We keep getting asked by clinics, mountain rescue teams and field labs for a drone that carries a real parcel and still travels in the back of a van. I'd like us to build one: a folding, battery-powered cargo drone with a closed box for the load. It has to lift 10 kg, in parcels up to 350 x 200 x 180 mm. Without a parcel it should stay up for 55 minutes at an average of 2.4 kW. It flies over people, so if one motor or one battery quits it must still get down under control with the full load. Our customers own chargers for 51.8 V packs, so stay with that voltage.

Ready to fly it must fit a landing spot 2.2 m square, rotors included. Folded, it has to stand on 900 x 900 mm of van floor under a shelf 750 mm high. Keep it under 30 kg with batteries and no parcel, so that two people can lift it. One person should be able to unfold it, load it and change batteries with cold hands and no tools. It works in rain, so IP55, and it has to take a 3 g landing with the full load.

We'd sell about 300 a year, direct and through dealers. This is a premium product: reliability comes before price, but I don't want hours of handwork in each one. We have the usual workshop for our trade, with machining, sheet metal, printing, bonding and electronics assembly, and regular suppliers for moulding, casting, extrusion, composites, rubber, tube work, springs and circuit boards.

## Design

**What it has to lift**

I budget 23 kg with batteries. A metal frame and moulded blades may bring the first build to about 26.4 kg, so I size for 36.4 kg with the parcel, or 357 N. A 3 g landing then puts 36.4 x 9.81 x 3 / 4 = 268 N on each leg.

**Eight rotors on four arms**

Four single rotors are the lightest layout, but one dead motor brings the aircraft down. Eight rotors in one plane survive that, but they need eight folding arms. In a 2.2 m square with 50 mm between tips, they would also be only about 610 mm across.

I put two rotors on each of four arms, one above and one below, turning opposite ways. The propellers are 830 mm across. I estimate 660 N at 2600 rpm, 1.85 times the loaded weight. With one motor dead, its arm can still give about 82 N. I let it and the opposite arm carry 60 N each, and the other two 119 N each of the 165 N they can give, so every arm keeps something for control. The surviving rotor then needs 5 x 60 / 82 = 3.7 N m, which is above its continuous rating and serves only for getting down. The cost is that each lower rotor works in the wash of the upper one.

**Motors and blades**

Torque follows thrust: 5 N m at peak becomes 5 x 357 / 660 = 2.7 N m in loaded hover, under the motor's continuous 3 N m. A 75 rpm/V motor gives 9.55 / 75 = 0.127 N m per ampere, so the peak takes 39 A of the controller's 40 A. Both margins are thin for an estimate: torque, current and heat must be measured on one arm's pair, and may call for a larger motor or controller. It drives directly, without gears.

A lower rotor pushes its bell toward the arm with about 82 N. A wave spring under the inner bearing pushes back with 110 N, so the bell keeps its place.

At 300 aircraft a year we need 2400 blades of each hand. I mould them in carbon-filled nylon rather than lay them up in carbon cloth. Nylon bends more, so the barrel between the motors is 76 mm long. The lower tip then passes 38 + 39.5 + 6 - 17.5 = 66 mm under the arm tube. With glass fibre in the nylon I would expect it to rise 25 mm in loaded hover and 57 mm at worst, which leaves only 9 mm. Carbon fibre costs more but makes a stiffer blade of the same shape, so the tip stays lower. By how much, a loaded blade must show.

Each blade turns on an 8 mm stud held at both ends. A blade of about 61 g with its centre 0.18 m from the shaft pulls 0.061 x 272² x 0.18 = 0.8 kN.

**Folding arms past each other**

Arms that fold straight down would hit the ground: the higher hinge is 476 mm up, and the motors sit 515 mm out. So the arms swing sideways along the hull on upright pins, the rear pair first and underneath.

The front hinges stand 89 mm above the rear ones. With level hinges, the front lower blades, 77.5 mm under their arm, would lie inside the folded rear tubes. Leaning the pins forward by 5.5 degrees adds 444 x tan 5.5 = 43 mm between the folded arms. That puts those blades about 55 mm above the rear tube's axis.

**Hinge, lock and arm tube**

The arm is a bought carbon tube, 35 x 32 mm. At the mouth of its root, 165 N acts 417 mm away. That is 69 N m on 1268 mm³, or 54 MPa.

Clevis, root and hook are milled from 7075. Four M5 screws on 56 x 27 mm hold each clevis through the side beam to an extruded crossbeam, so the moments of left and right arms meet inside one piece. Each upper or lower screw sees 165 x 443 / 27 / 2 = 1.35 kN.

A sprung hook drops over a 6 mm pin as the arm opens. Its slot is concentric with its pivot, so load does not lift it. The spring gives 22 N at 14 mm from the pivot, and the thumb presses at about 45 mm, so release starts at 7 N. A magnet switch reports the hook home, and the motors arm only with all four made.

Two friction washers under 1000 N hold a half-folded arm: 2 x 0.35 x 1000 x 7.55 mm = 5.3 N m. Even 3 kg at the pod needs only 1.5 N m on the sloping hinge.

**Frame and covers**

A moulded hull that also carried the arms would need thick walls at its largest openings. I use an inner frame of laser-cut aluminium instead: a 2.5 mm deck riveted under two folded 1.5 mm channels. The ASA shells keep the weather out, and the roof also holds the battery latches. They are moulded because bosses, seal grooves and collars come out of the tool with them. Most of their screw holes are slots, since plastic and aluminium expand differently.

The leg clamps pass through the belly with gaps of 0.5 mm, which would let spray in. A foam ring round each, squeezed from 3 to 2 mm between hull and deck, closes them.

**Two batteries**

Two 14-cell packs of 22 Ah work in parallel and drop in from above. Hover power grows with weight to the power 1.5, so loaded hover takes 2.4 x (36.4 / 23)^1.5 = 4.8 kW, or 92 A. One pack's 120 A plug carries that, but its order names no discharge current for the cells. It must call for these 92 A. Ribs in the well refuse a pack turned round, and a half-turn latch holds the lid.

**Cables through the fold**

With controllers in the hull, six motor leads would cross each hinge. I put two controllers on each arm under finned die-cast lids, so two 7 mm supply cables cross instead, with two thin aerial leads beside them in front. The tube runs 24 mm beside the pin, which lets them pass straight through. Three loose turns inside the tube give slack for folding.

**Legs and parcel box**

Each pair of legs is one bent tube of 22 x 1.5 mm, clamped under the deck. At the clamp, 268 N x 106 mm on 464 mm³ gives 61 MPa in bending, against 276 MPa yield for 6061-T6. If two legs land first, it doubles to 122 MPa.

The box sits on two bearers bolted beside the feet, so a hard landing does not send the parcel's weight through the fuselage. It is rotomoulded in HDPE, which makes a hollow 470 x 282 x 254 mm in one piece. Its doorway is 230 x 214 mm, and a strap holds the parcel.

A heavy parcel may lie over one bearer. At 3 g, 10 kg puts 294 N on it, and halfway along, which is worse than in a corner, that makes 294 x 292 / 4 = 21.5 N m. The 2 mm bearer alone would see about 890 MPa and yield. So a 25 x 6 mm bar of 6061-T6 lies on each bearer, under the box, and sees 143 MPa of its 276. It sags about 5 mm, less than the 8 mm under the rivets. The bar ends 5 mm short of the bearer's upright ends, where 294 N puts 61 MPa on the bearer itself.

Whoever loads the box stands between the front propellers, and shouldn't have to trust the pilot's thumb. A button on the right of the hull, on the side of the door's latches, stays down when pressed and keeps the motors off. The flight board reads it only before the motors arm. A fault in it can keep the aircraft on the ground, but can't stop the motors in flight.

**Assembly and service**

Deck, beams, crossbeams and boards go together first. The lower hull follows, then the motor lock button, which reaches through a side beam, and then clevises, landing frame and arms. The wells and roof close it. Motors and propellers are built and balanced on the bench; a motor's screws are reached through two holes in its bell. With the roof and battery wells out, an arm comes off by its pin and plugs, with no cable cut. Four bolts release the parcel box.

**Check against the brief**

- 10 kg payload: to be tested; the thrust is an estimate.
- Parcel size: met, with a 230 x 214 mm doorway for 200 x 180 mm and 428 mm between the strap loops for 350.
- 55 minutes at 2.4 kW: missed. Two packs hold 2279 Wh, which lasts 57 minutes to empty but 48 with 15 % left. At 26.4 kg I expect about 40.
- One motor or battery lost: to be tested; the hover figures allow a descent if one pack's cells give 92 A, with motors above their continuous torque if one is dead.
- 51.8 V: met, with 14 cells of 3.7 V. Charging on the customers' chargers isn't shown: the pack's ideal diode passes current only outward, and its signal loop must be closed. It needs a charging path and an adapter lead.
- Open size: met, about 1.9 m square of 2.2 m.
- Folded size: met, about 0.76 x 0.74 m and 0.66 m high, within 0.9 x 0.9 x 0.75 m.
- Under 30 kg: met, at 23 kg budgeted and at the 26.4 kg estimate.
- No tools: met for arms, batteries and door. Cold hands are unproven: the battery handle leaves 16 mm for fingers, which must be tried with gloves and widened if too tight.
- IP55: to be tested. The windings are open to the air, and drain; their varnish must still go into the motor's order. The hull's two open 4 mm drains need a fine mesh, since IP5X bars a 1 mm wire.
- 3 g landing: to be tested. By the sums above the leg tube and the stiffened bearers hold, but bonds and moulded corners are unproven.
- 300 a year and price: not costed, nor are the hours of handwork, which must be added up before release. The large moulds are the main risk.

There are three more weak spots, and I accept none of them. The rivets under the box clear the ground by only 8 mm, so it needs a flat landing spot until the feet are made taller. How near the worst load brings a warm, damp blade to the arm is unproven. Running motors stop only from the pilot's radio: the button on the hull just keeps them from starting, since nobody should reach past turning propellers for it. The loader needs a second radio stop, which isn't in the model yet.

Besides the changes and tests above, two points stay open. The first holds up the release, and for the second the model has no remedy yet:

1. Load a warm, damp blade to the worst case before any flight.
2. A question for you: will about 40 minutes do? Packs of the same cells that last 55 would take the aircraft past 30 kg.

design.py (build123d, millimetres) builds the pieces and their assembly, and ends with product, the parts list, where each made piece names the folder of its shop programs. Its other words: bodies: what moves as one, the first standing still; joins: how the copies of a body hold; joints: a tree, each at 0 in the pose drawn; stops: copies that meet at the end of a range; followers: pushed along until they touch; springs: their two ends; cables: drawn only; order: each copy with the way it comes from, and how far; show: about six seconds of the product at work; bends: pressed aside as the other moves; carries: the load of its use; yearly: how many are made in a year; spec: the ratings, loads, sizes and flows of such a product; drives: what moves each axis; tools: tool points with their payload; balances: it walks, flies, swims or balances. Part 1 of 5:

FILE: design.py
"""Folding cargo drone: four arms, eight rotors in coaxial pairs, two batteries and a parcel case. The nose points to -x."""

import functools
import math

from build123d import *


FRONT, REAR, LEFT, RIGHT = -1, 1, -1, 1
BOTH = (-1, 1)
DRAFT = 1
CLEAR = {3: 3.4, 4: 4.5, 5: 5.5}  # clearance holes, by thread
CLINCH_HOLE = {3: 4.2, 4: 5.4}
RIVET_HOLE = 4.1
PILOT = 2.3  # for tapping screws of 2.9

# Fuselage; its heights count from the belly
BELLY = 350
WALL, HULL_WALL = 2, 2.5
SEAM_Z, SEAM_SLOPE = 162, 1.5  # the seam between the shells falls toward the nose
ROOF_Z = 201
FLANK_Y, FLANK_LEAN = 92.5, 3  # half width at the belly
HULL_RADIUS, BEAK_RADIUS = 12, 8
CHIN_FOOT, CHIN_HEAD, CHEEK_X = (-228, 56, 0), (-298, 68, 100), -192
TAIL, TAIL_CHEEK_X, TAIL_LEAN = (355, 62), 333, 2.5
TAIL_RISE = (305, 350, 32)  # the belly rises from the first x to this height at the second
NOSE, NOSE_CORNER, SHOULDER, SHOULDER_END, WAIST = (-397, 62), (-372, 88), (-305, 116), (-255, 116), (-188, 100.5)
BEAK_Z, BEAK_RISE, NOSE_LEAN = 88, (-285, 104), 6
SILL_Z, SILL_KNEE = (95.5, 92, 95), -68  # the sill of a front hinge's window dips under the clevis and stays above the beak's rising floor
SKIRT, LIP_DEPTH, LIP_INSET, LIP_WALL = 3, 3, 3, 1.1
GASKET, GASKET_GROOVE = 2, 1.35  # a square foam cord in the seam, squeezed by a third
RIM = (NOSE, NOSE_CORNER, SHOULDER, SHOULDER_END, WAIST, (TAIL_CHEEK_X, 101.5), TAIL)
CROWN = (  # contour lines of the top shell: height, slope, corner radius, corners from nose to tail
    (175, 1.6, 12, ((-375, 58), (-353, 80), (-298, 106), (-248, 109), (-186, 98), (332, 99), (353, 61))),
    (186, 1.1, 13, ((-326, 52), (-310, 71), (-273, 90), (-234, 96), (-172, 94), (329, 95), (350, 60))),
    (195, 0.5, 14, ((-264, 48), (-253, 64), (-230, 78), (-205, 84), (-160, 87), (325, 88), (345, 57))),
    (ROOF_Z, 0, 15, ((-204, 46), (-199, 60), (-188, 71), (-172, 76), (-140, 78), (317, 78), (336, 52))),
)
BOSS_D, BOSS_BORE = 9.6, 6.2
NOSE_SCREWS, NOSE_SCREW_Y, ROOF_SCREWS = (-320, -250), 44, (57, 288)
ROOF_SLOT = 2.2  # the middle pair of screws locates the roof; the others lie in slots, for its shrinkage and for heat
BELLY_SCREWS, BELLY_SCREW_Y, BELLY_PAD, BELLY_SLOT = (-150, -28, 262), 56, 9, (4.8, 3.6)
LENS_LENGTH, LENS_RIM = 18, (20, 1.5)
LENS_D, LENS_Z, TAIL_LENS_Y, TAIL_LENS_Z = 16, 126, 38, 148
BEACON_X, BEACON_D, BEACON_STEM = 57, 20, 10
WHIP, WHIP_AT = (6, 3, 26), (-100, -26)  # stem, rod and its length
RANGER_X = -340  # downward range finder
CHIN_WINDOW = ((36, 14), (54, 48), (55, 80))  # half width and height of its corners
CHIN_VENT, CHIN_VENT_PITCH, CHIN_VENT_Z, PILOT_LENS_Z, PILOT_LENS_D = 14, 21, 57, 30, 8
CHIN_HOLES, LENS_EYE = ((13, 27), (21, 33)), (3, 14)  # small blind holes beside the pilot lens, and one under each nose lens
TRIM_T, LENS_PAD, NOSE_PANEL = 1, (25, 38), ((49, -14), (38, 16))  # plates round the nose lenses and before the nose radar
BREATHER, BREATHER_AT = (4, 6, 1), (13, 57)  # hole, head and its height
PILOT_CAMERA = (19, 19, 12)
PANEL_T, PANEL_BEVEL = 2, 20
FRONT_VENT, FRONT_VENT_AT = (108, 48), (-132, 131)
MIDDLE_VENT, MIDDLE_VENT_AT = (80, 60), (60, 132)
REAR_VENT, REAR_VENT_AT = ((-90, 30), (-47, -28), (49, -28), (49, 30)), (276, 135)
VENT_SLOT, VENT_PITCH, VENT_WINDOW, GRILLE_WINDOW = (6, 27), 19, (90, 35), (56, 46)
FILTER_T, FILTER_RADIUS, FILTER_INSET, CHIN_FILTER = 3, 2, 2.5, (104, 22)  # foam behind the vents
DRAINS, DRAIN_D = (-212, 300), 4
GRILLE_BARS, GRILLE_PITCH = (22, 32, 36, 32, 22), 9
RADAR, RADAR_AT, RADAR_LEAD = (80, 68, 6), (-76, 47), (-58, 47)
END_RADAR, END_RADAR_Z = (52, 34, 10), 128  # behind the nose and the tail
PORT_COVER, PORT_AT, PORT_WINDOW = (16, 28, 2), (112, 27), (8, 18)
STATUS_LAMP, STATUS_AT = (16, 7, 1.5), (-148, 37)
MOTOR_LOCK, MOTOR_LOCK_AT = (12, 2), (-148, 62)  # a button, in a barrel like the lenses', that reaches through a bay of the side beam
LEAD_HOLE = 8
FAIRING_AT, FAIRING_LENGTH, FAIRING_CREST, FAIRING_OUT, FAIRING_HEIGHT = (219, 67), 186, 80, 28, 30
PIN_WAY = 13  # the rear hinge pins are drawn out through the fairings

BEAM_Y, BEAM_T, BEAM_TOP, BEAM_END, BEAM_FLANGE, FLANGE_HOLE_Y = 84, 1.5, 151, 303, 18, 73
BEAM_NOSE = ((-250, 98), (-190, 14))  # the web is cut back above the chin
TRUSS_BAYS, TRUSS_PITCH, TRUSS_Z, TRUSS_BAR = 7, 47, (26, 131), 12
DECK_Z, DECK_T, DECK_FRONT, DECK_REAR, DECK_Y = 4.5, 2.5, -220, 292, 82
DECK_TOP = DECK_Z + DECK_T
DECK_RIVETS = (-180, -110, -20, 70, 150, 195, 282)
DECK_WINDOWS = ((-146, 42, 92), (-88, 40, 118), (-30, 28, 92), (57, 116, 118), (149, 36, 118), (254, 52, 92))  # x, length, width
SHELF_T, SHELF_FRONT, SHELF_REAR, SHELF_SCREWS = 2, -338, -190, (-292, -198)
SHELF_WAY, SHELF_WINDOWS = (-276, 55), ((-306, 36, 64), (-228, 56, 46))
SHELF_TOP = BEAM_TOP + SHELF_T
CROSSBEAM, CROSSBEAM_WALL, CROSSBEAM_BOSS = (66, 37), 1.5, 10
CROSSBEAM_THREAD, CROSSBEAM_PORT = 14, 4.2  # extruded screw ports, tapped M5
CROSSBEAM_LENGTH = 2 * (BEAM_Y - BEAM_T)
CABLE_EXIT_Y, CABLE_EXIT_D, SIDE_EXIT_Y, SIDE_EXIT = 42, 25, 35, (38, 14)  # the arms' plugs pass them

# Arm hinges. The clevis has its origin on the pin, y outward; the root has x along the arm and y toward the latch
PIVOT_X, PIVOT_Y, HINGE_Z, HINGE_PITCH = 222, 114, {FRONT: 126, REAR: 37}, 5.5
ARM_ANGLE, ARM_LENGTH, AXIS_OFFSET = 56, 515, 24
FOLD = {FRONT: 122, REAR: 117}  # just short of the hull and of the front legs
STOW_SPLAY = {FRONT: (3, 18), REAR: (2, 26)}  # folded blades, upper and lower, point a little away from the fuselage
TWIST = {FRONT: 10.5, REAR: 5}
CLEVIS_BACK, CLEVIS_FLOOR, CLEVIS_ENDS = BEAM_Y - PIVOT_Y, -23, (-75, 30)
JAW_GAP, JAW_T, JAW_LUG = 40.5, 4.75, 11
CLEVIS_HEIGHT = JAW_GAP + 2 * JAW_T
BOOT_Y, BOOT_WIDTH, BOOT_GRIP, LATCH_REACH = 85, 7, 0.8, (13, -19)  # a foam collar is stretched over each clevis and closes the hull round it
BOLT_X, BOLT_PITCH = -18, (56, 27)
CABLE_X, CABLE_HOLE, FLOOR_HOLE = -13, 24, (12, 11)
SENSOR, SENSOR_AT, MAGNET, MAGNET_AT = (5, 25), (-61.5, -9), (3, 10), (-42, 6)  # the switch sees one pole of a magnet in the hook, level with its axis, and only when the hook is home
SUPPLY, SUPPLY_AT, COAX, COAX_AT = 7, (4, -2), 2.5, (2, 6)  # where the cables pass a clevis, from the middle of its hole
THICK, THIN, FINE = 6, 2.5, 2  # battery leads, signal cables and lamp leads
PIN_D, PIN_PLAY, PIN_HEAD, PIN_SLOT, PIN_RELIEF, PIN_THREAD = 8, 0.03, (12, 2), (1.5, 1), (7.6, 1.2), (1.25, 13)
BUSH_D, BUSH_LENGTH, FRICTION, FRICTION_SEAT = 10, 10, (10.2, 20, 1), (24, 0.75)
HINGE_DISC, PIN_WASHER = (8.2, 16, 0.9, 1), (8.4, 16, 1.6)  # two disc springs, at their working height, draw the jaws onto the friction washers with 1000 N
STOP_SCREW, STOP_SCREW_AT, STOP_SCREW_PROUD = (5, 6), (-33.5, 9), 0.4  # the open arm's heel bears on it; it is set so that the hook just drops
CATCH, CATCH_D, STOP_REACH, DOWEL_PRESS = (42, 52), 6, 23, 0.02
ROOT_SIDE, ROOT_BACK, ROOT_END, ROOT_LUG, ROOT_POCKET, ROOT_BORE, ROOT_RIVET_X = 40, -1.5, 98, 11, 4, 28, 80
ROOT_RIBS, ROOT_RIB_PITCH, ROOT_RIB_POCKET = (11, 24), 12.5, (11, 10.5, 3)
ROOT_FACE = AXIS_OFFSET + ROOT_SIDE / 2
TUBE_D, TUBE_BORE, SOCKET_D, SOCKET_X = 35, 32, 35.25, 32
LATCH_AT, LATCH_PIN, LATCH_WIDTH, LATCH_SWING, LATCH_END, LATCH_BACK = (76, 52), 4, 26, 18, 128, 60
LATCH_EAR, LATCH_RIBS, LATCH_POCKET = 6, (46, 62), 1.2
HOOK_TIP, HOOK_RAMP, HOOK_NOSE = (5.5, -4), 60, 19  # the catch pin lifts the hook by its ramp as the arm swings open
SPRING_X, SPRING_D, SPRING_WIRE, SPRING_COILS, SPRING_FREE, SPRING_SEATS = 90, 10, 1.1, 5, 21.5, (43, 58.5)  # 22 N on the shut hook
SPRING_POCKET_D, SPRING_POCKET_X = 13, SPRING_X + 0.5  # in the latch; its lip swings clear of the coils

# Motor barrel and controller box; x counts from the pod's middle, along the arm
BARREL_D, BARREL_BORE, BARREL_LUG = 56, 50.5, 8
BARREL_HALF = 38
BARREL_THREAD, BARREL_DRILL = 9, 12
NECK_D, NECK_END, TUBE_END, NECK_RIVET_X, NECK_HOLE = 40, -66, -30, -55, 16
BOX_OUT, BOX_IN, BOX_HALF, BOX_SLIT, BOX_WALL = -40, -222, 28, 0.25, 1.5
TRAY_FLOOR, TRAY_RIM, TRAY_X, TRAY_LENGTH, TRAY_POST = 20.5, 37, -99, 118, 5.8
LAMP_TOP, LAMP_SLOPE = 41, ((BOX_IN, 26), (-204, 41))
LAMP, LAMP_BEZEL, LAMP_SCREWS, LAMP_LEAD = (36, 12, 2.5), (52, 20, 1), (45, 13), 4
BOX_WINDOW, BOX_RIBS, BOX_SCREWS, BOX_SCREW_Z, BOX_SEAT = (-161, -87, 16), (-165, -83), (-176, -74), 22.7, 3
FEED_X, FEED_Z, FEED_D, LAMP_BUSH, BUSH_GRIP = -138, 14, 12, (-150, 12), 0.3  # rubber bushes seal the cables into the tray
PHASES, PHASE_Z, PHASE_NOTCH = 6, 9, (9, 9.5)  # the motor's leads leave by a grommet under the lid
SLACK_X, SLACK_R, SLACK_PITCH, SLACK_TURNS = 106, 12, 73, 3  # the cables lie coiled in the tube, as slack for the fold
ESC_BOARD, ESC_HOLES, BOARD_T, BOARD_RADIUS, PAD_T = (112, 49), (104, 41), 1.6, 3, 1
LID, LID_RADIUS, LID_T = (117, 54.5), 4.5, 1.6
LID_BOSS, PAD_HOLE = (5.6, 0.8), 6.2  # the bosses bear on the board and leave the pad squeezed by 20 %
FIN, FIN_PITCH, FIN_COUNT, FIN_X = (1.8, 46, 2.5), 4, 7, -31

# Motor
BASE_D, BASE_T, BASE_SPIGOT, BASE_BOSS, MOTOR_CIRCLE = 78, 3, (34.5, 2.5), (25, 6), 42
BASE_WINDOW, BASE_WINDOW_R = (17, 6.5), 32.5
BASE_DRAINS = 4  # between the screws; rain runs from an upper motor's cup through the barrel and out of the lower motor
STATOR_D, STATOR_BORE, STATOR_Z, STATOR_STACK, STATOR_COILS, CARRIER_WALL = 80, 54, 8, 15, 24, 1.5
AXLE_SEAT, AXLE_HEAD, AXLE_BORE, AXLE_TOP, PRESS = 17, (20, 2), 9, 32, 0.06
UPPER_BEARING, LOWER_BEARING, BEARING_Z = (15, 19.2, 28, 7), (17, 19.9, 26, 5), (6, 22)  # 6902 and 6803, both sealed: bore, inner ring, outside, width
PRELOAD, SPACER, RACEWAY = (17.2, 23, 0.75, 1), (17.1, 19.6, 2), (0.6, 2)  # a wave spring of three nested turns lifts the lower inner ring and takes out the play, also against a lower rotor's thrust
BEARING_PRESS, BEARING_SLIP = 0.02, 0.01  # the outer rings turn and sit tight, N7; the inner rings stand and slide on, g6
YOKE_D, TOOTH, TOOTH_TIP, COIL, END_TURN, POLES = 59, 3.4, 1, (8.6, 7.2), 3, 28
CLIP_GROOVE = (14.3, 1.1)
MOTOR_D, RING_Z, RING_BORE, AIR_GAP = 87, (7, 30), 84.6, 0.4
BELL_Z, BELL_TOP, BELL_HUB, BELL_LAND = 27, 32, (29.5, 32), 24
KEY_WAY = 7.5  # two holes in the bell reach the screws of the base, so that a motor comes off whole
BELL_WINDOW, BELL_WINDOW_R = (27, 13), 30.5
CLAMP_T, CLAMP_HUB, CLAMP_EAR, CLAMP_BORE, CLAMP_LIP, CLAMP_RECESS, CLAMP_CIRCLE, POST_D, PLATE_T = 3.5, 21, 9.5, 16, 2, 24, 40, 8.4, 2.5
HUB_PLUG = (20, 1.5, 3)  # it keeps the rain off a rear upper motor's bearings, as a V-ring on the post does in front
BLADE_PIVOT, BLADE_ROOT, BLADE_NECK, BLADE_PIN, SHIM_T = 30, 7, 11, 8, 0.5
THRUST_WASHER, BLADE_SHIM = (8.2, 18, SHIM_T), (8.1, 14, SHIM_T)
BLADE_CORE, BLADE_FLUTES = (2.4, 3), (6.5, 9, 32)  # the root is cored out from below: width and depth; the flutes' pitch and ends
BLADE_DISC = (8.2, 16, 0.6, 0.8)  # at its working height it clamps the root with 320 N
CLAMP_TOP = BELL_TOP + CLAMP_T
PLATE_Z = CLAMP_TOP + BLADE_ROOT + 2 * SHIM_T + BLADE_DISC[3]
BLADE_Z = CLAMP_TOP + SHIM_T + BLADE_ROOT / 2
BLADE = (  # from the pivot; leading edge; trailing edge; pitch angle; camber; half thickness at the two edges; rise
    (22, BLADE_NECK, -BLADE_NECK, 0, 0, BLADE_ROOT / 2, BLADE_ROOT / 2, 0),
    (34, 13, -14, 6, 1.2, 2.7, 2.3, 0),
    (48, 17, -23, 14, 3, 1.4, 0.9, 0),
    (64, 20, -33, 21, 4, 0.7, 0.4, 0),
    (84, 20, -36, 24, 3.8, 0.6, 0.4, 0),
    (115, 20, -35, 25, 3.5, 0.5, 0.4, 0),
    (160, 19, -33, 22.5, 3, 0.5, 0.4, 0),
    (210, 18, -30, 19.5, 2.4, 0.5, 0.4, 0),
    (260, 16, -27, 17, 2, 0.5, 0.4, 0),
    (305, 14, -23, 15.5, 1.7, 0.5, 0.4, 0),
    (340, 12, -20, 14.5, 1.4, 0.5, 0.4, 0),
    (364, 9, -18, 14, 1.2, 0.5, 0.4, -1),
    (378, 4, -17, 13.5, 1, 0.5, 0.4, -3.5),
    (385, -4, -17, 13.5, 0.6, 0.5, 0.4, -6),
)
ROTOR_STANDS = (145, 28, 54, 19, 8, 21, 94, 122)

# Antennas on the front pods, in the motor's heights
POST_STEM, POST_BORE, POST_THREAD, POST_FLANGE, POST_TOP, POST_HOLES = 14, 6, (10, 1, 12), (44, 4), 56, 17
CAP_D, CAP_TOP_D, CAP_HEIGHT, CAP_EAR_R, CAP_EAR, CAP_PLATE_T = 58, 51, 31, 33.5, (9, 4), 3
PATCH, DIPOLE = (25, 25, 9), (8, 100)
STALK_ROOT, STALK_TIP, STALK_LENGTH, STALK_FOOT = (38, 19), (27, 13), 132, 4

# Batteries; heights count from the lid's top
BATTERY_X = {FRONT: -72, REAR: 186}
PACK, PACK_RADIUS, PACK_DEPTH, PACK_SKIRT, PACK_WALL, PACK_DRAFT = (224, 124), 14, 123, 12, 1.6, DRAFT
CELLS, CELLS_X = (195, 112, 102), 6
PLUG, PLUG_X, PLUG_PINS, SOCKET_BOSS, SOCKET_EAR_T = (12, 46, 12), -100, (6, 8, 26), (6.4, 8), 2.5
PLUG_RADIUS, PLUG_SHROUD, SIGNAL_PINS = 2.5, 1.5, (1, 4)  # the aircraft has the sockets, the battery the shrouded pins
PACK_KEY, PACK_KEY_Y = (20, 12), 38  # grooves in the case and ribs in the well refuse a battery that is turned round
WELL_PLAY, WELL_EAR, WELL_EAR_X, WELL_EAR_T = 0.4, 30, 70, 2.5
HANDLE, HANDLE_BAR, HANDLE_T, HANDLE_Z, HANDLE_PIN, HANDLE_HOLE = (98, 102), 8, 6, -3.8, 3, 26
GROOVE_DEPTH, GROOVE_BACK, FINGER_GAP, HANDLE_PIN_LENGTH = 8.5, 20, 16, 24
GRIP, GRIP_AT, GRIP_RIBS, GRIP_DEPTH = (56, 36), (-68, 32), 8, 0.6
KEY, KEY_X, KEY_LEAD = (14, 0.8), -46, 3  # switches the battery on
OPENING_PLAY, SEAL, SEAL_LEAN, SEAL_GAP, SEAL_Z = 0.8, (0.6, 5), 20, 1.9, -2  # a rubber lip round each battery, bent aside by 0.4
TURN_LATCH_X, TURN_LATCH_Y = {FRONT: -90, REAR: 195}, -73
TURN_D, TURN_FLAT, TURN_T, TURN_LEAD, TURN_HUB, TURN_RIB, TURN_PAD = 42, 6.5, 4, 1, (11, 5.4), (32, 2.6, 10), (12, 0.3)
TURN_PEG, TURN_PEG_R, DETENT_R, DIMPLE = (3, 2), 9, 15, 2  # a peg in a groove stops it shut and open, and a ball holds it there
PLUNGER, PLUNGER_BALL, PLUNGER_STROKE = (4, 9), 2.5, 0.8

# Avionics
POWER_BOARD, POWER_HOLES, POWER_X, STANDOFF = (160, 130), (136, 106), 57, 8
TERMINAL, TERMINALS_Y = 13, (-33, -11, 11, 33)  # in a row under the gap between the wells, where a driver reaches them
TERMINAL_HOLE, TERMINAL_PINS = 1.5, [(2.54 * i, 2.54 * j) for i in range(-2, 3) for j in range(-2, 3)]  # press-fit
ARM_PLUG_X, ARM_PLUGS_Y, STRIP_Y = 62, (30, 10), 59
POWER_PLUGS = {"computer": (-52, RIGHT), "right radar": (-35, RIGHT), "left radar": (-20, RIGHT), "front battery": (-6, RIGHT), "rear battery": (8, RIGHT), "beacon": (30, RIGHT), "tail radar": (48, RIGHT),
               "flight": (-46, LEFT), "throttles": (-24, LEFT)}
FLIGHT_BOARD, FLIGHT_HOLES, FLIGHT_X, FLIGHT_PLUG_X, DAMPER = (72, 72), (62, 62), -88, 31, (8, 12, 4)
FLIGHT_PLUGS = {"front left": (180, 18), "radio": (180, 5), "computer": (180, -7.5), "front right": (180, -18), "power": (0, -10), "throttles": (0, 9),  # the edge's bearing, and the place along it
                "lamp": (270, -18), "aerial": (270, -8), "port": (270, 5), "rear left": (270, 17), "rear right": (90, -17), "motor lock": (90, 18)}
COVER_HEIGHT, COVER_WALL, COVER_NOTCH = 11, 1.5, (47, 7)
SINK, SINK_X, SINK_BASE, SINK_FIN, SINK_RIB, SINK_FINS = (56, 72, 15), -306, 3, 1.5, 6, (0, 6.5, 24.5, 30, 35.25)
FAN, FAN_HOLES, COMPUTER, COMPUTER_HOLES = (40, 10), 32, (58, 68, 11), 48
RADIO, RADIO_X, RADIO_HOLES = (50, 70, 9), -226, 60

# Landing frame; heights count from the ground
LEG_X, LEG_Y, SKID_Z, KNEE_Z, RAIL_Z = 256, 159, 22, 266, 256
LEG_D, LEG_WALL, LEG_BEND, SKID_D, RAIL_D, BOND = 22, 1.5, 44, 20, 14, 0.15
HOOP_X, HOOP_Y, HOOP_Z = 196, 80, 338.5
LEG_SEAT, SKID_SEAT, LEG_SOCKET, SKID_SOCKET, SOCKET_WALL, WEB_T = 13, 16, 60, 63, 2.5, 4  # the open case door rests against the leg's socket
CORNER_BOLT_X, CORNER_PAD, CORNER_SLEEVE = 40, 13, 6
TEE_SLEEVE, TEE_NOSE, RAIL_SEAT, RAIL_SOCKET = (-40, -13), 24, 25, 58
FOOT, FOOT_X = (34, 18), 35
LEG_CLAMP, LEG_CLAMP_Y, LEG_CLAMP_PITCH, LEG_CLAMP_SLIT = (42, 14), 46, 32, 0.3
LEG_SEAL = 2.5  # the width of a foam ring round each clamp, squeezed by a third between hull and deck
LEG_CLAMP_HEIGHT = BELLY + DECK_Z - HOOP_Z

# Cargo case
CASE, CASE_Z, CASE_WALL, CASE_RADIUS = (470, 282, 254), 18, 2.5, 8
CASE_GROOVES, CASE_GROOVE = (72, 122, 172), (430, 24, 4)
FLOOR_RIBS, FLOOR_RIB_PITCH, FLOOR_RIB, FLOOR_RIB_DRAFT = 6, 64, (10, 10), 30  # across the floor: width at the crest, and height
CASE_DRAIN = 4  # one between each two ribs
DOORWAY, DOORWAY_RADIUS, DOOR_Y, DOOR_LAP, DOOR_T = (230, 214), 10, 9, 7.5, 2.3  # the door laps over the doorway all round
DOOR_DISH, DISH_Y, DISH_CORNER, DISH_DRAFT = (172, 192, 10), -2, 24, 25
DOOR_BOSS, BOSS_CORNER, DOOR_RAY, EMBOSS = (124, 124), 28, 30, 2  # an octagon with a ray to each corner stands out of the dish
DOOR_GASKET, DOOR_GAP = (6, 4), 2.7  # foam, squeezed by a third
DOOR_HINGE_Z, DOOR_LATCH_Z, DOOR_LATCH_Y, DOOR_SWING = 65, 60, 102, 133.6  # it opens until it meets the landing frame
LEAF, LEAF_HOLES, KNUCKLE, PACKING = (20, 40, 1.1), (11.3, 12), 4.6, 18
LOCK, LOCK_FLAT, LOCK_HEAD, LOCK_NUT, LOCK_SPINDLE, LOCK_CAM, LOCK_WING = (16, 12), 13.5, (20, 2), (19, 2.5), 9, (30, 13, 2), (26, 4, 12)
LOOP, LOOP_RIVETS, LOOP_WIRE, LOOP_FOOT, STRAP, BUCKLE = (28, 9), 44, 4, 1.5, (25, 1.2), (40, 31, 8)  # a strap between two loops lashes the parcel down
BEARER_WIDTH, BEARER_T, BEARER_TOP, BEARER_RIVET_Y = 36, 2, 31, 112
BEARER_STRIP = (25, 280, 6)  # a stiff bar on each bearer, under the case
BEARER_Z = CASE_Z - BEARER_STRIP[2]

# Standard parts
CAP_HEADS = {3: (5.5, 3, 2.5), 4: (7, 4, 3), 5: (8.5, 5, 4)}  # ISO 4762: across, high, key
BUTTON_HEADS, PAN_HEAD = {3: (5.7, 1.65, 2), 4: (7.6, 2.2, 2.5)}, (5.5, 2.4)  # ISO 7380; tapping screw of 2.9
CLINCH_BODY = {3: (6.3, 1.5), 4: (7.9, 2)}
SHOULDER_SCREW = (5, 6, 9, 4, 8, 3, 2)  # M4: shoulder and its length, head and its height, thread length, neck and its length
LOCK_NUT_M8 = (13, 6.8, 9.2)  # ISO 7040: across flats, height of the hexagon and over all
BLIND_RIVETS = {4: (8.4, 1.7, 5.8), 3.2: (6.7, 1.3, 4.6)}  # head, crown, set end
INSERT, WAVE_T, GROMMET = (5, 6), 0.15, (2, 1.5)  # a grommet's wall and lip

FLOOR_UP = (Align.CENTER, Align.CENTER, Align.MIN)
FLOOR_DOWN = (Align.CENTER, Align.CENTER, Align.MAX)


def sin(degrees):
    return math.sin(math.radians(degrees))


def cos(degrees):
    return math.cos(math.radians(degrees))


def tan(degrees):
    return math.tan(math.radians(degrees))


def turned(x, y, degrees):
    return x * cos(degrees) - y * sin(degrees), x * sin(degrees) + y * cos(degrees)


def corners(size):
    return [(i * size[0] / 2, j * size[1] / 2) for i in BOTH for j in BOTH]


def rounded(points, radius, inset=0, on=Plane.XY):
    """A polygon with round corners, drawn in by inset."""
    clockwise = sum(a[0] * b[1] - a[1] * b[0] for a, b in zip(points, (*points[1:], points[0]))) < 0
    with BuildSketch(on) as outline:
        Polygon(*(points[::-1] if clockwise else points), align=None)
        if inset:
            offset(amount=-inset, kind=Kind.INTERSECTION)
        fillet(outline.vertices(), radius - inset)
    return outline.sketch


def pad(size, radius, at=(0, 0), grow=0, on=Plane.XY):
    """A rectangle with round corners, grown all round."""
    with BuildSketch(on) as outline:
        with Locations(at):
            RectangleRounded(size[0] + 2 * grow, size[1] + 2 * grow, radius + grow)
    return outline.sketch


def drafted(size, radius, at, z0, z1, draft=DRAFT):
    """A block with round corners that has its size at z0 and narrows toward z1."""
    with BuildPart() as block:
        loft([pad(size, radius, at, on=Plane.XY.offset(z0)), pad(size, radius, at, -abs(z1 - z0) * tan(draft), Plane.XY.offset(z1))], ruled=True)
    return block.part


def turning(profile, on=Plane.XY):
    """A round body from its (radius, height) corners, about the plane's normal."""
    with BuildPart() as body:
        with BuildSketch(Plane(on.origin, on.x_dir, -on.y_dir)):
            Polygon(*profile, align=None)
        revolve(axis=Axis(on.origin, on.z_dir))
    return body.part


def cone(d, z0, z1, draft=DRAFT, on=Plane.XY):
    """A boss or core pin of diameter d at z0, which widens toward z1."""
    return turning(((0, z0), (d / 2, z0), (d / 2 + abs(z1 - z0) * tan(draft), z1), (0, z1)), on)


def faceted(facets, radius, inset=0):
    """The body that lies behind all the facets (point, outward normal), with its edges rounded."""
    with BuildPart() as body:
        Box(1200, 600, 600)
        for point, normal in facets:
            split(bisect_by=Plane(point, z_dir=normal).offset(-inset), keep=Keep.BOTTOM)
        fillet(body.edges(), radius - inset)
    return body.part


def paired(*facets):
    return [((p[0], side * p[1], p[2]), (n[0], side * n[1], n[2])) for p, n in facets for side in BOTH]


# ---------------------------------------------------------------- Fuselage shells

SEAM = Plane((0, 0, SEAM_Z), (cos(SEAM_SLOPE), 0, sin(SEAM_SLOPE)), (-sin(SEAM_SLOPE), 0, cos(SEAM_SLOPE)))
CHIN = Plane((CHIN_FOOT[0], 0, 0), (0, -1, 0), (-CHIN_HEAD[2], 0, CHIN_HEAD[0] - CHIN_FOOT[0]))
BEAK_UNDERSIDE = Plane((BEAK_RISE[0], 0, BEAK_Z), z_dir=(BEAK_Z - BEAK_RISE[1], 0, NOSE[0] - BEAK_RISE[0]))


def rim_facet(a, b, lean):
    """The wall that hangs from the seam between two corners of the rim, leaning in by so many degrees."""
    a, b = (Vector(x, y, SEAM_Z + x * tan(SEAM_SLOPE)) for x, y in (a, b))
    out = Vector(a.Y - b.Y, b.X - a.X, 0).normalized()
    return tuple((a + b) / 2), tuple(out * cos(lean) - Vector(0, 0, sin(lean)))


NOSE_FACET = rim_facet((NOSE[0], -NOSE[1]), NOSE, NOSE_LEAN)
LENS_FACET = rim_facet(NOSE, NOSE_CORNER, NOSE_LEAN)
TAIL_FACET = rim_facet(TAIL, (TAIL[0], -TAIL[1]), TAIL_LEAN)


def on_facet(facet, z, y=None):
    """The plane of a wall at a height, with its normal outward and its x level."""
    point, normal = Vector(facet[0]), Vector(facet[1])
    level = Vector(0, 0, 1).cross(normal).normalized()
    uphill = normal.cross(level)
    point += uphill * ((z - point.Z) / uphill.Z)
    return Plane(point if y is None else (point.X, y, z), level, normal)


def flank(side, at):
    return Plane((at[0], side * (FLANK_Y + at[1] * tan(FLANK_LEAN)), at[1]), (-side, 0, 0), (0, side * cos(FLANK_LEAN), -sin(FLANK_LEAN)))


def on_chin(z):
    return Plane(CHIN.from_local_coords((0, z / CHIN.y_dir.Z, 0)), CHIN.x_dir, CHIN.z_dir)


LENS_SEATS = [on_facet(facet, LENS_Z) for facet in paired(LENS_FACET)] + [on_facet(TAIL_FACET, TAIL_LENS_Z, side * TAIL_LENS_Y) for side in BOTH]
CAMERA_SEATS = [seat.offset(TRIM_T) for seat in LENS_SEATS[:2]] + LENS_SEATS[2:]
RANGER_SEAT = Plane((RANGER_X, 0, BEAK_Z + (BEAK_RISE[1] - BEAK_Z) * (RANGER_X - BEAK_RISE[0]) / (NOSE[0] - BEAK_RISE[0])), (0, 1, 0), BEAK_UNDERSIDE.z_dir)
LEG_CLAMPS = [(end * HOOP_X, side * LEG_CLAMP_Y) for end in BOTH for side in BOTH]
BELLY_POINTS = [(x, side * BELLY_SCREW_Y) for x in BELLY_SCREWS for side in BOTH]
ROOF_POINTS = [(x, side * NOSE_SCREW_Y, SHELF_TOP) for x in NOSE_SCREWS for side in BOTH] + [(x, side * FLANGE_HOLE_Y, BEAM_TOP) for x in ROOF_SCREWS for side in BOTH]


@functools.cache
def lower_skin(inset):
    """Hull and beak as one body, which runs on past the seam."""
    foot, head, cheek = Vector(CHIN_FOOT), Vector(CHIN_HEAD), Vector(CHEEK_X, FLANK_Y, 0)
    hull = [((0, 0, 0), (0, 0, -1)), ((0, 0, ROOF_Z), (0, 0, 1)), (CHIN.origin, CHIN.z_dir), TAIL_FACET, ((TAIL_RISE[0], 0, 0), (TAIL_RISE[2], 0, TAIL_RISE[0] - TAIL_RISE[1]))]
    hull += paired(((0, FLANK_Y, 0), (0, cos(FLANK_LEAN), -sin(FLANK_LEAN))), (CHIN_FOOT, tuple((head - foot).cross(cheek - foot))), rim_facet(*RIM[-2:], TAIL_LEAN))
    beak = [((0, 0, BEAK_Z), (0, 0, -1)), (BEAK_UNDERSIDE.origin, BEAK_UNDERSIDE.z_dir), ((0, 0, ROOF_Z - HULL_RADIUS), (0, 0, 1)), NOSE_FACET, ((WAIST[0] + 3 * HULL_RADIUS, 0, 0), (1, 0, 0))]
    beak += paired(LENS_FACET, *(rim_facet(a, b, FLANK_LEAN) for a, b in zip(RIM[1:4], RIM[2:5])))
    with BuildPart() as skin:
        add(faceted(hull, HULL_RADIUS, inset))
        add(faceted(beak, BEAK_RADIUS, inset))
    return skin.part


def flank_windows(side):
    """The openings in one flank, as outlines in x and z."""
    span = (CLEVIS_ENDS[0] - LATCH_REACH[0] - 1, CLEVIS_ENDS[1] + 1)
    low, high = -CLEVIS_HEIGHT / 2 - 1, CLEVIS_HEIGHT / 2 + 1
    front = [(-PIVOT_X + x, z) for x, z in (*zip((span[0], SILL_KNEE, span[1] + 2), SILL_Z), (span[1] + 2, ROOF_Z), (span[0], ROOF_Z))]
    rear = [tuple(Vector(PIVOT_X, HINGE_Z[REAR]) + Vector(turned(-x, z, HINGE_PITCH)))[:2] for x, z in ((CLEVIS_ENDS[0] - 2, low), (span[1], low), (span[1], high), (CLEVIS_ENDS[0] - 2, high))]
    outlines = [rounded(front, 2, on=Plane.XZ), rounded(rear, 2, on=Plane.XZ), pad(GRILLE_WINDOW, 4, MIDDLE_VENT_AT, on=Plane.XZ), pad((LEAD_HOLE, LEAD_HOLE), 3, RADAR_LEAD, on=Plane.XZ)]
    outlines += [pad(VENT_WINDOW, 4, at, on=Plane.XZ) for at in (FRONT_VENT_AT, REAR_VENT_AT)]
    if side == LEFT:
        outlines += [pad(PORT_WINDOW, 2, PORT_AT, on=Plane.XZ), pad((LEAD_HOLE, LEAD_HOLE / 2), 1.5, STATUS_AT, on=Plane.XZ)]
    return outlines


def flank_cores(side):
    """The slide's cores; the front hinge's, which passes the wall at a slant, has draft."""
    return [extrude(outline.moved(Pos(0, side * BEAM_Y, 0)), amount=PIVOT_Y / 2, dir=(0, side, 0), taper=-DRAFT * (k == 0), mode=Mode.PRIVATE) for k, outline in enumerate(flank_windows(side))]


def chin_window():
    return rounded([*CHIN_WINDOW, *((-y, z) for y, z in CHIN_WINDOW[::-1])], 5, on=Plane.YZ.offset(CHIN_FOOT[0]))


@functools.cache
def lower_moulding():
    with BuildPart() as shell:
        add(lower_skin(0))
        add(lower_skin(HULL_WALL), mode=Mode.SUBTRACT)
        split(bisect_by=SEAM, keep=Keep.BOTTOM)
        add(flank_cores(LEFT) + flank_cores(RIGHT), mode=Mode.SUBTRACT)
        extrude(chin_window(), amount=CHIN_FOOT[0] - CHIN_HEAD[0], dir=(-1, 0, 0), mode=Mode.SUBTRACT)
        for x, y in BELLY_POINTS:  # pads that bear on the deck; the middle pair locates the shell, the others are slotted for its shrinkage
            add(cone(BELLY_PAD, DECK_Z, WALL / 2, 5, Plane((x, y, 0))))
            if x == BELLY_SCREWS[1]:
                add(cone(CLEAR[3], DECK_Z + 1, -1, DRAFT, Plane((x, y, 0))), mode=Mode.SUBTRACT)
            else:
                add(drafted(BELLY_SLOT, CLEAR[3] / 2, (x, y), -1, DECK_Z + 1), mode=Mode.SUBTRACT)
        add(cone(WHIP[0] + 0.2, HULL_WALL, 0, DRAFT, Plane((*WHIP_AT, 0))), mode=Mode.SUBTRACT)
        add([cone(DRAIN_D, HULL_WALL, 0, DRAFT, Plane((x, 0, 0))) for x in DRAINS], mode=Mode.SUBTRACT)
        for at in LEG_CLAMPS:
            extrude(pad(LEG_CLAMP, 0.5, at, 0.5), amount=DECK_Z, both=True, mode=Mode.SUBTRACT)
    return shell.part


def make_lower_shell():
    with BuildPart() as shell:
        add(lower_moulding())
        with Locations(*LENS_SEATS, RANGER_SEAT, flank(RIGHT, MOTOR_LOCK_AT)):
            Cylinder(LENS_D / 2 + 0.125, 4 * WALL, mode=Mode.SUBTRACT)
        with Locations(flank(LEFT, BREATHER_AT)):
            Cylinder(BREATHER[0] / 2, 4 * WALL, mode=Mode.SUBTRACT)
    return shell.part


def make_lens_pad():
    with BuildPart() as plate:
        with BuildSketch():
            add(pad(LENS_PAD, 4, (0, 1)))
            Circle(LENS_D / 2 + 0.25, mode=Mode.SUBTRACT)
            with Locations((0, -LENS_EYE[1])):
                Circle(LENS_EYE[0] / 2, mode=Mode.SUBTRACT)
        extrude(amount=TRIM_T)
    return plate.part


def make_nose_panel():
    with BuildPart() as plate:
        extrude(rounded([*NOSE_PANEL, *((-x, y) for x, y in NOSE_PANEL[::-1])], 4), amount=TRIM_T)
    return plate.part


def contour(height, slope, radius, half, inset=0):
    on = Plane((0, 0, height), (cos(slope), 0, sin(slope)), (-sin(slope), 0, cos(slope)))
    return rounded([*half, *((x, -y) for x, y in half[::-1])], radius, inset, on)


def rim_contour(above, inset):
    return contour(SEAM_Z + above, SEAM_SLOPE, 10, RIM, inset)


def seam_ring(low, high):
    """The way of the gasket, just outside the lip."""
    with BuildPart() as ring:
        for inset, mode in ((LIP_INSET - GASKET, Mode.ADD), (LIP_INSET, Mode.SUBTRACT)):
            loft([rim_contour(low, inset), rim_contour(high, inset)], ruled=True, mode=mode)
    return ring.part


def collar_room(x, grow, top, bottom, draft):
    """A battery's outline, grown all round, from top to bottom."""
    return drafted([size + 2 * grow for size in PACK], PACK_RADIUS + grow, (x, 0), top, bottom, draft)


@functools.cache
def top_skin():
    with BuildPart() as skin:
        loft([rim_contour(SKIRT, 0.2), *(contour(*row) for row in CROWN)])
        loft([rim_contour(0, 0), rim_contour(SKIRT, 0.2)], ruled=True)
        loft([rim_contour(-LIP_DEPTH, LIP_INSET + 0.1), rim_contour(0, LIP_INSET)], ruled=True)
    return skin.part


@functools.cache
def top_room(grow=0):
    """The room under the top shell, which runs on below the lip."""
    inset, drop = LIP_INSET + LIP_WALL - grow, 0.9 * WALL - grow
    with BuildPart() as room:
        loft([rim_contour(SKIRT - drop, inset + 0.2), *(contour(z - drop, *row, WALL - grow + 0.6 * (k == 0)) for k, (z, *row) in enumerate(CROWN))])
        loft([rim_contour(-LIP_DEPTH - 1, inset), rim_contour(SKIRT - drop, inset + 0.2)], ruled=True)
    return room.part


def roof_slot(at, d, z0, z1, draft):
    """A boss or core pin for a roof screw, of width d at z0, which widens toward z1."""
    with BuildPart() as slot:
        for z in (z0, z1):
            with BuildSketch(Plane((*at, z))):
                wide = d + 2 * (z - z0) * tan(draft)
                Circle(wide / 2) if at[0] == ROOF_SCREWS[0] else SlotCenterToCenter(ROOF_SLOT, wide)
        loft(ruled=True)
    return slot.part


def roof_fittings():
    """Collars round the battery openings, screw bosses and the turn latches' bosses: the solids, and the hollows in them."""
    low = ROOF_Z - PACK_SKIRT
    solids, hollows = [], []
    for x in BATTERY_X.values():
        solids.append(collar_room(x, SEAL_GAP + 1.8, ROOF_Z + 1, low, DRAFT))
        hollows += [collar_room(x, OPENING_PLAY, ROOF_Z + 1, ROOF_Z + SEAL_Z, DRAFT), collar_room(x, SEAL_GAP, ROOF_Z + SEAL_Z, low, -DRAFT)]
    for *at, z in ROOF_POINTS:
        if z == SHELF_TOP:
            solids.append(roof_slot(at, BOSS_D - 0.6, z, ROOF_Z + 1, 0.7))
        hollows += [roof_slot(at, CLEAR[3], z, z + WALL, 0), roof_slot(at, BOSS_BORE, z + WALL, ROOF_Z + 1, 0.7)]
    for x in TURN_LATCH_X.values():
        solids.append(cone(BOSS_D - 0.6, low + 1, ROOF_Z + 1, DRAFT, Plane((x, TURN_LATCH_Y, 0))))
        solids.append(cone(2 * PLUNGER[0], ROOF_Z - PLUNGER[1], ROOF_Z + 1, DRAFT, Plane((x + DETENT_R, TURN_LATCH_Y, 0))))
        hollows += [cone(5, low + 3, ROOF_Z + 1, 0, Plane((x, TURN_LATCH_Y, 0))), cone(PLUNGER[0] - 1, ROOF_Z - PLUNGER[1] - 1, ROOF_Z + 1, 0, Plane((x + DETENT_R, TURN_LATCH_Y, 0)))]
    return solids, hollows


@functools.cache
def top_moulding():
    solids, hollows = roof_fittings()
    with BuildPart() as room:
        add(top_room())
        add(solids, mode=Mode.SUBTRACT)
    with BuildPart() as shell:
        add(top_skin())
        add([room.part, seam_ring(0, GASKET_GROOVE)], mode=Mode.SUBTRACT)
        add([roof_slot(at, BOSS_D - 0.6, z, ROOF_Z - WALL / 2, 0.7) for *at, z in ROOF_POINTS if z == BEAM_TOP])  # these reach below the lip
        add([cone(TURN_PAD[0], ROOF_Z + TURN_PAD[1], ROOF_Z - WALL / 2, 20, Plane((x, TURN_LATCH_Y, 0))) for x in TURN_LATCH_X.values()])
        add([cone(TURN_PEG[0], ROOF_Z + TURN_PEG[1], ROOF_Z - WALL / 2, 0, Plane((x + TURN_PEG_R, TURN_LATCH_Y, 0))) for x in TURN_LATCH_X.values()])
        add(hollows, mode=Mode.SUBTRACT)
    return shell.part


def make_top_shell():
    with BuildPart() as shell:
        add(top_moulding())
        with Locations((BEACON_X, 0, ROOF_Z)):
            Hole(BEACON_STEM / 2 + 0.1, 2 * WALL)
        with Locations(*[(x + DETENT_R, TURN_LATCH_Y, ROOF_Z) for x in TURN_LATCH_X.values()]):
            Hole(PLUNGER[0] / 2, PLUNGER[1])
    return shell.part


def chin_holes():
    return [cone(LENS_EYE[0], -PANEL_T / 2, 0, DRAFT, Plane((side * y, z / CHIN.y_dir.Z, 0))) for y, z in CHIN_HOLES for side in BOTH]


def make_chin_panel():
    """It lies behind the chin's window, with its outer face on z = 0."""
    edge = [(y + 3.5, (z + grow) / CHIN.y_dir.Z) for (y, z), grow in zip(CHIN_WINDOW, (-3, -1, 5))]
    with BuildPart() as panel:
        extrude(rounded([*edge, *((-y, v) for y, v in edge[::-1])], 6), amount=-PANEL_T, taper=5)
        with BuildSketch():
            with Locations((0, CHIN_VENT_Z / CHIN.y_dir.Z)):
                with GridLocations(CHIN_VENT_PITCH, 0, 5, 1):
                    RectangleRounded(CHIN_VENT, CHIN_VENT + 2, 1.5)
            with Locations((0, PILOT_LENS_Z / CHIN.y_dir.Z)):
                Circle(PILOT_LENS_D / 2 + 0.1)
        extrude(amount=-PANEL_T, mode=Mode.SUBTRACT)
        add(chin_holes(), mode=Mode.SUBTRACT)
    return panel.part


def vent_panel(outline, window, slots):
    """A bevelled plate with a rim that finds the window behind it; slots: x, width, height."""
    with BuildPart() as panel:
        extrude(outline, amount=PANEL_T, taper=PANEL_BEVEL)
        extrude(pad(window, 4, grow=-0.4), amount=-WALL, taper=3)
        extrude(pad(window, 4, grow=-1.8, on=Plane.XY.offset(-WALL)), amount=WALL, taper=3, mode=Mode.SUBTRACT)
        for x, wide, high in slots:
            extrude(pad((wide, high), 1, (x, 0)), amount=PANEL_T, mode=Mode.SUBTRACT)
    return panel.part


VENT_SLOTS = [(k * VENT_PITCH, *VENT_SLOT) for k in range(-2, 3)]


def make_front_vent():
    return vent_panel(pad(FRONT_VENT, 5), VENT_WINDOW, VENT_SLOTS)


def make_middle_vent():
    return vent_panel(pad(MIDDLE_VENT, 7), GRILLE_WINDOW, [((k - 2) * GRILLE_PITCH, 4, high) for k, high in enumerate(GRILLE_BARS)])


def make_left_rear_vent():
    return vent_panel(rounded(REAR_VENT, 4), VENT_WINDOW, VENT_SLOTS)


def make_right_rear_vent():
    return mirror(make_left_rear_vent(), Plane.YZ)


SLOT_FILTER, GRILLE_FILTER = ([size - 2 * FILTER_INSET for size in window] for window in (VENT_WINDOW, GRILLE_WINDOW))


def filter_mat(size):
    with BuildPart() as mat:
        extrude(pad(size, FILTER_RADIUS), amount=FILTER_T)
    return mat.part


def make_slot_filter():
    return filter_mat(SLOT_FILTER)


def make_grille_filter():
    return filter_mat(GRILLE_FILTER)


def make_chin_filter():
    return filter_mat(CHIN_FILTER)


def fairing_skin(inset):
    run = (FAIRING_LENGTH - FAIRING_CREST) / 2
    facets = [((0, 0, 0), (0, -cos(3), sin(3))), ((0, FAIRING_HEIGHT, 0), (0, FAIRING_OUT, FAIRING_HEIGHT - 8)), ((0, 0, FAIRING_OUT), (0, 0, 1)), ((0, 0, -FAIRING_OUT), (0, 0, -1))]
    facets += [((end * FAIRING_LENGTH / 2, 0, 0), (end * FAIRING_OUT, FAIRING_OUT, run)) for end in BOTH]
    return faceted(facets, 3, inset)


PIN_WAY_AT = Plane((0, 0, (PIVOT_Y - flank(RIGHT, FAIRING_AT).origin.Y) / cos(FLANK_LEAN)), z_dir=(0, cos(FLANK_LEAN), -sin(FLANK_LEAN)))


def fairing_moulding():
    with BuildPart() as fairing:
        add(fairing_skin(0))
        add(fairing_skin(WALL), mode=Mode.SUBTRACT)
        split(bisect_by=Plane.XY)
    return fairing.part


def make_hinge_fairing():
    with BuildPart() as fairing:
        add(fairing_moulding())
        with Locations(PIN_WAY_AT):
            Hole(PIN_WAY / 2)
    return fairing.part


# ---------------------------------------------------------------- Frame

def on_beam(end, x, z):
    """A point of a clevis, as x and z of the side beam."""
    dx, dz = turned(-end * x, z, HINGE_PITCH)
    return end * PIVOT_X + dx, HINGE_Z[end] + dz


def round_clevis(end, left, right, half, y):
    """A rectangle in a clevis's own measures, on the plane at y."""
    return rounded([on_beam(end, x, z) for x, z in ((left, -half), (right, -half), (right, half), (left, half))], 1, on=Plane.XZ.offset(-y))

@functools.cache
def hinge_boot(end):
    """For the right side. It fills the room behind the hull's window, and is drawn at its free size, into the clevis."""
    (left, right), half, outward = CLEVIS_ENDS, CLEVIS_HEIGHT / 2, (0, 1, 0)
    reach, rim, floor = (LATCH_REACH[0] + BOOT_WIDTH, 2 * BOOT_WIDTH, BEAK_Z + HULL_WALL + 0.5) if end == FRONT else (0, BOOT_WIDTH, DECK_TOP - 1)
    with BuildPart() as boot:
        extrude(round_clevis(end, left - BOOT_WIDTH - reach, right + rim, half + rim, BOOT_Y), amount=PIVOT_Y - BOOT_Y, dir=outward, taper=DRAFT)
        add(lower_skin(HULL_WALL), mode=Mode.INTERSECT)
        split(bisect_by=SEAM.offset(-0.5), keep=Keep.BOTTOM)
        split(bisect_by=Plane.XY.offset(floor))
        extrude(round_clevis(end, left + BOOT_GRIP, right - BOOT_GRIP, half - BOOT_GRIP, PIVOT_Y), amount=PIVOT_Y - BOOT_Y, dir=(0, -1, 0), taper=DRAFT / 2, mode=Mode.SUBTRACT)
        if end == FRONT:
            extrude(round_clevis(end, left - LATCH_REACH[0], 0, LATCH_WIDTH / 2 + 2, PIVOT_Y), amount=-LATCH_REACH[1], dir=(0, -1, 0), taper=DRAFT, mode=Mode.SUBTRACT)
    return boot.part


def make_front_left_boot():
    return mirror(hinge_boot(FRONT), Plane.XZ)


def make_front_right_boot():
    return hinge_boot(FRONT)


def make_rear_left_boot():
    return mirror(hinge_boot(REAR), Plane.XZ)


def make_rear_right_boot():
    return hinge_boot(REAR)


CLEVIS_BOLTS = [(BOLT_X + x, z) for x, z in corners(BOLT_PITCH)]
WELL_SCREWS = [BATTERY_X[end] + k * WELL_EAR_X for end in BOTH for k in BOTH]
BEAM_NUTS = [*SHELF_SCREWS, *WELL_SCREWS, *ROOF_SCREWS]


@functools.cache
def make_left_side_beam():
    """A channel with its web's outer face on y = 0."""
    (nose_x, nose_z), (foot_x, foot_z) = BEAM_NOSE
    height, hole_y = BEAM_TOP - DECK_TOP, BEAM_Y - FLANGE_HOLE_Y
    with BuildPart() as beam:
        with BuildSketch(Plane.YZ):
            with Locations((BEAM_FLANGE, DECK_TOP + height / 2)):
                RectangleRounded(2 * BEAM_FLANGE, height, 2 * BEAM_T)
                RectangleRounded(2 * (BEAM_FLANGE - BEAM_T), height - 2 * BEAM_T, BEAM_T, mode=Mode.SUBTRACT)
            split(bisect_by=Plane.YZ.offset(BEAM_FLANGE), keep=Keep.BOTTOM)
        extrude(amount=BEAM_END, both=True)
        with BuildSketch(Plane.XZ):
            Polygon((-BEAM_END, 0), (foot_x, 0), (foot_x, foot_z), (nose_x, nose_z), (-BEAM_END, nose_z), align=None)
            for k in range(TRUSS_BAYS):
                x, (base, tip) = (k - TRUSS_BAYS // 2) * TRUSS_PITCH, TRUSS_Z[:: (-1) ** k]
                add(rounded(((x - TRUSS_PITCH, base), (x + TRUSS_PITCH, base), (x, tip)), TRUSS_BAR, TRUSS_BAR / 2))
            add(pad(VENT_WINDOW, 10, (PIVOT_X + 5, sum(TRUSS_Z) * 2 / 3), 6))
            for end in BOTH:
                with Locations(*[on_beam(end, *at) for at in CLEVIS_BOLTS]):
                    Circle(CLEAR[5] / 2)
                with Locations(on_beam(end, BOLT_X - 2, 0)):
                    SlotOverall(CABLE_HOLE + 15, CABLE_HOLE, rotation=HINGE_PITCH)
                with Locations(on_beam(end, SENSOR_AT[0], 0)):
                    Circle(SENSOR[0] / 2 + 1)
        extrude(amount=BEAM_FLANGE, both=True, mode=Mode.SUBTRACT)
        for xs, z, d in ((DECK_RIVETS, DECK_TOP, RIVET_HOLE), (BEAM_NUTS, BEAM_TOP, CLINCH_HOLE[3])):
            with Locations(*[(x, hole_y, z) for x in xs]):
                Cylinder(d / 2, 4 * BEAM_T, mode=Mode.SUBTRACT)
    return beam.part


def make_right_side_beam():
    return mirror(make_left_side_beam(), Plane.XZ)


LEG_BOLTS = [(x + k * LEG_CLAMP_PITCH / 2, y) for x, y in LEG_CLAMPS for k in BOTH]
POWER_POINTS = [(POWER_X + x, y) for x, y in corners(POWER_HOLES)]
FLIGHT_POINTS = [(FLIGHT_X + x, y) for x, y in corners(FLIGHT_HOLES)]


def make_deck():
    half = ((DECK_FRONT, DECK_Y - 24), (DECK_FRONT + 24, DECK_Y), (DECK_REAR, DECK_Y))
    with BuildPart() as deck:
        with BuildSketch():
            add(rounded([*half, *((x, -y) for x, y in half[::-1])], 4))
            for x, *size in DECK_WINDOWS:
                add(pad(size, 10, (x, 0)), mode=Mode.SUBTRACT)
            for points, d in (([(x, side * FLANGE_HOLE_Y) for x in DECK_RIVETS for side in BOTH], RIVET_HOLE), (LEG_BOLTS, CLINCH_HOLE[4]), (POWER_POINTS + BELLY_POINTS + FLIGHT_POINTS, CLINCH_HOLE[3])):
                with Locations(*points):
                    Circle(d / 2, mode=Mode.SUBTRACT)
        extrude(amount=DECK_T)
    return deck.part


COMPUTER_POINTS = [(SINK_X + x, y) for x, y in corners((COMPUTER_HOLES, FAN_HOLES))]
RADIO_POINTS = [(RADIO_X, side * RADIO_HOLES / 2) for side in BOTH]
SHELF_NUTS = [(x, y) for x, y, z in ROOF_POINTS if z == SHELF_TOP] + RADIO_POINTS


def make_nose_shelf():
    half = ((SHELF_FRONT, NOSE_SCREW_Y + 8), (-BEAM_END, DECK_Y), (SHELF_REAR, DECK_Y))
    with BuildPart() as shelf:
        with BuildSketch():
            add(rounded([*half, *((x, -y) for x, y in half[::-1])], 4))
            with Locations(*[(SHELF_WAY[0], side * SHELF_WAY[1]) for side in BOTH]):
                RectangleRounded(34, 20, 6, mode=Mode.SUBTRACT)  # cable ways
            for x, *size in SHELF_WINDOWS:
                add(pad(size, 6, (x, 0)), mode=Mode.SUBTRACT)
            for points, d in (([(x, side * FLANGE_HOLE_Y) for x in SHELF_SCREWS for side in BOTH] + COMPUTER_POINTS, CLEAR[3]), (SHELF_NUTS, CLINCH_HOLE[3])):
                with Locations(*points):
                    Circle(d / 2, mode=Mode.SUBTRACT)
        extrude(amount=SHELF_T)
    return shelf.part


def crossbeam_section():
    with BuildSketch(Plane.XZ) as section:
        with BuildSketch(mode=Mode.PRIVATE) as void:
            Rectangle(CROSSBEAM[0] - 2 * CROSSBEAM_WALL, CROSSBEAM[1] - 2 * CROSSBEAM_WALL)
            with Locations(*corners(BOLT_PITCH)):
                RectangleRounded(CROSSBEAM_BOSS - 1, CROSSBEAM_BOSS - 1, CROSSBEAM_PORT, mode=Mode.SUBTRACT)
            for x, z in corners(BOLT_PITCH):
                with Locations((x + math.copysign(CROSSBEAM_BOSS / 2, x), z), (x, z + math.copysign(CROSSBEAM_BOSS / 2, z))):
                    Rectangle(CROSSBEAM_BOSS - 1, CROSSBEAM_BOSS - 1, mode=Mode.SUBTRACT)
            fillet([v for v in void.vertices() if abs(v.X) > CROSSBEAM[0] / 2 - 2 or abs(v.Y) > CROSSBEAM[1] / 2 - 2], 1)
        RectangleRounded(*CROSSBEAM, CROSSBEAM_BOSS / 2)
        add(void.sketch, mode=Mode.SUBTRACT)
        with Locations(*corners(BOLT_PITCH)):
            Circle(CROSSBEAM_PORT / 2, mode=Mode.SUBTRACT)
    return section.sketch


def side_exits():
    with BuildSketch(Plane.YZ.offset(CROSSBEAM[0] / 2)) as exits:
        with GridLocations(2 * SIDE_EXIT_Y, 0, 2, 1):
            SlotOverall(*SIDE_EXIT)
    return exits.sketch


def make_crossbeam():
    with BuildPart() as beam:
        extrude(crossbeam_section(), amount=CROSSBEAM_LENGTH / 2, both=True)
        for side in BOTH:
            with Locations(*[Plane((x, side * CROSSBEAM_LENGTH / 2, z), z_dir=(0, side, 0)) for x, z in corners(BOLT_PITCH)]):
                Hole(5 / 2, CROSSBEAM_THREAD)
            with Locations((0, side * CABLE_EXIT_Y, -CROSSBEAM[1] / 2)):
                Cylinder(CABLE_EXIT_D / 2, 4 * CROSSBEAM_WALL, mode=Mode.SUBTRACT)
        extrude(side_exits(), amount=-2 * CROSSBEAM_WALL, mode=Mode.SUBTRACT)
    return beam.part


# ---------------------------------------------------------------- Avionics

def circuit_board(size, holes):
    with BuildPart() as board:
        with BuildSketch():
            RectangleRounded(*size, BOARD_RADIUS)
            with Locations(*corners(holes)):
                Circle(3.2 / 2, mode=Mode.SUBTRACT)
        extrude(amount=BOARD_T)
    return board.part


def make_power_board():
    with BuildPart() as board:
        add(circuit_board(POWER_BOARD, POWER_HOLES))
        with Locations(*[(x, terminal + y) for terminal in TERMINALS_Y for x, y in TERMINAL_PINS]):
            Hole(TERMINAL_HOLE / 2)
    return board.part


def make_flight_board():
    return circuit_board(FLIGHT_BOARD, FLIGHT_HOLES)


def make_controller_board():
    return circuit_board(ESC_BOARD, ESC_HOLES)


def flight_cover_room():
    with BuildSketch() as room:
        Rectangle(FLIGHT_BOARD[0] - 2 * COVER_WALL, FLIGHT_BOARD[1] - 2 * COVER_WALL)
        with Locations(*corners(FLIGHT_HOLES)):
            Rectangle(7, 7, mode=Mode.SUBTRACT)  # corner posts
        fillet(room.vertices(), 3.2)
    return room.sketch


def make_flight_cover():
    with BuildPart() as cover:
        extrude(pad(FLIGHT_BOARD, 4), amount=COVER_HEIGHT)
        extrude(flight_cover_room(), amount=COVER_HEIGHT - COVER_WALL, mode=Mode.SUBTRACT)
        with PolarLocations(0, 2, angular_range=180):
            Box(2 * FLIGHT_BOARD[0], *COVER_NOTCH, align=FLOOR_UP, mode=Mode.SUBTRACT)  # for the plugs
        with Locations(*corners(FLIGHT_HOLES)):
            Cylinder(CLEAR[3] / 2, COVER_HEIGHT, align=FLOOR_UP, mode=Mode.SUBTRACT)
    return cover.part


def heat_sink_section():
    with BuildSketch(Plane.YZ) as section:
        Rectangle(SINK[1], SINK_BASE, align=(Align.CENTER, Align.MAX))
        for y, wide in [(side * y, SINK_FIN) for y in SINK_FINS for side in BOTH] + [(side * FAN_HOLES / 2, SINK_RIB) for side in BOTH]:
            with Locations((y, 0)):
                Rectangle(wide, SINK[2], align=(Align.CENTER, Align.MAX))
    return section.sketch


FAN_POINTS = [(k * FAN_HOLES / 2, k * FAN_HOLES / 2) for k in BOTH]


def make_heat_sink():
    with BuildPart() as sink:
        extrude(heat_sink_section(), amount=SINK[0] / 2, both=True)
        with Locations(*corners((COMPUTER_HOLES, FAN_HOLES)), *FAN_POINTS):
            Hole(3 / 2)
    return sink.part


# ---------------------------------------------------------------- Batteries; x points to the handle's end

def pack_outline(z, grow=0):
    """The pack's outline at a depth; it narrows downward by its draft."""
    return pad(PACK, PACK_RADIUS, grow=grow + (z + PACK_SKIRT) * tan(PACK_DRAFT), on=Plane.XY.offset(z))


def plug_window(z):
    return pad(PLUG, PLUG_RADIUS, (PLUG_X, 0), 0.4, Plane.XY.offset(z))


WELL_TOP = BEAM_TOP - ROOF_Z


def pack_keys(grow, top):
    """Two grooves at the plug's end, which run up from the floor."""
    floor = -PACK_DEPTH - 2 * PACK_WALL
    return [drafted([size + 2 * grow for size in PACK_KEY], 4 + grow, (-PACK[0] / 2, side * PACK_KEY_Y), floor, top) for side in BOTH]
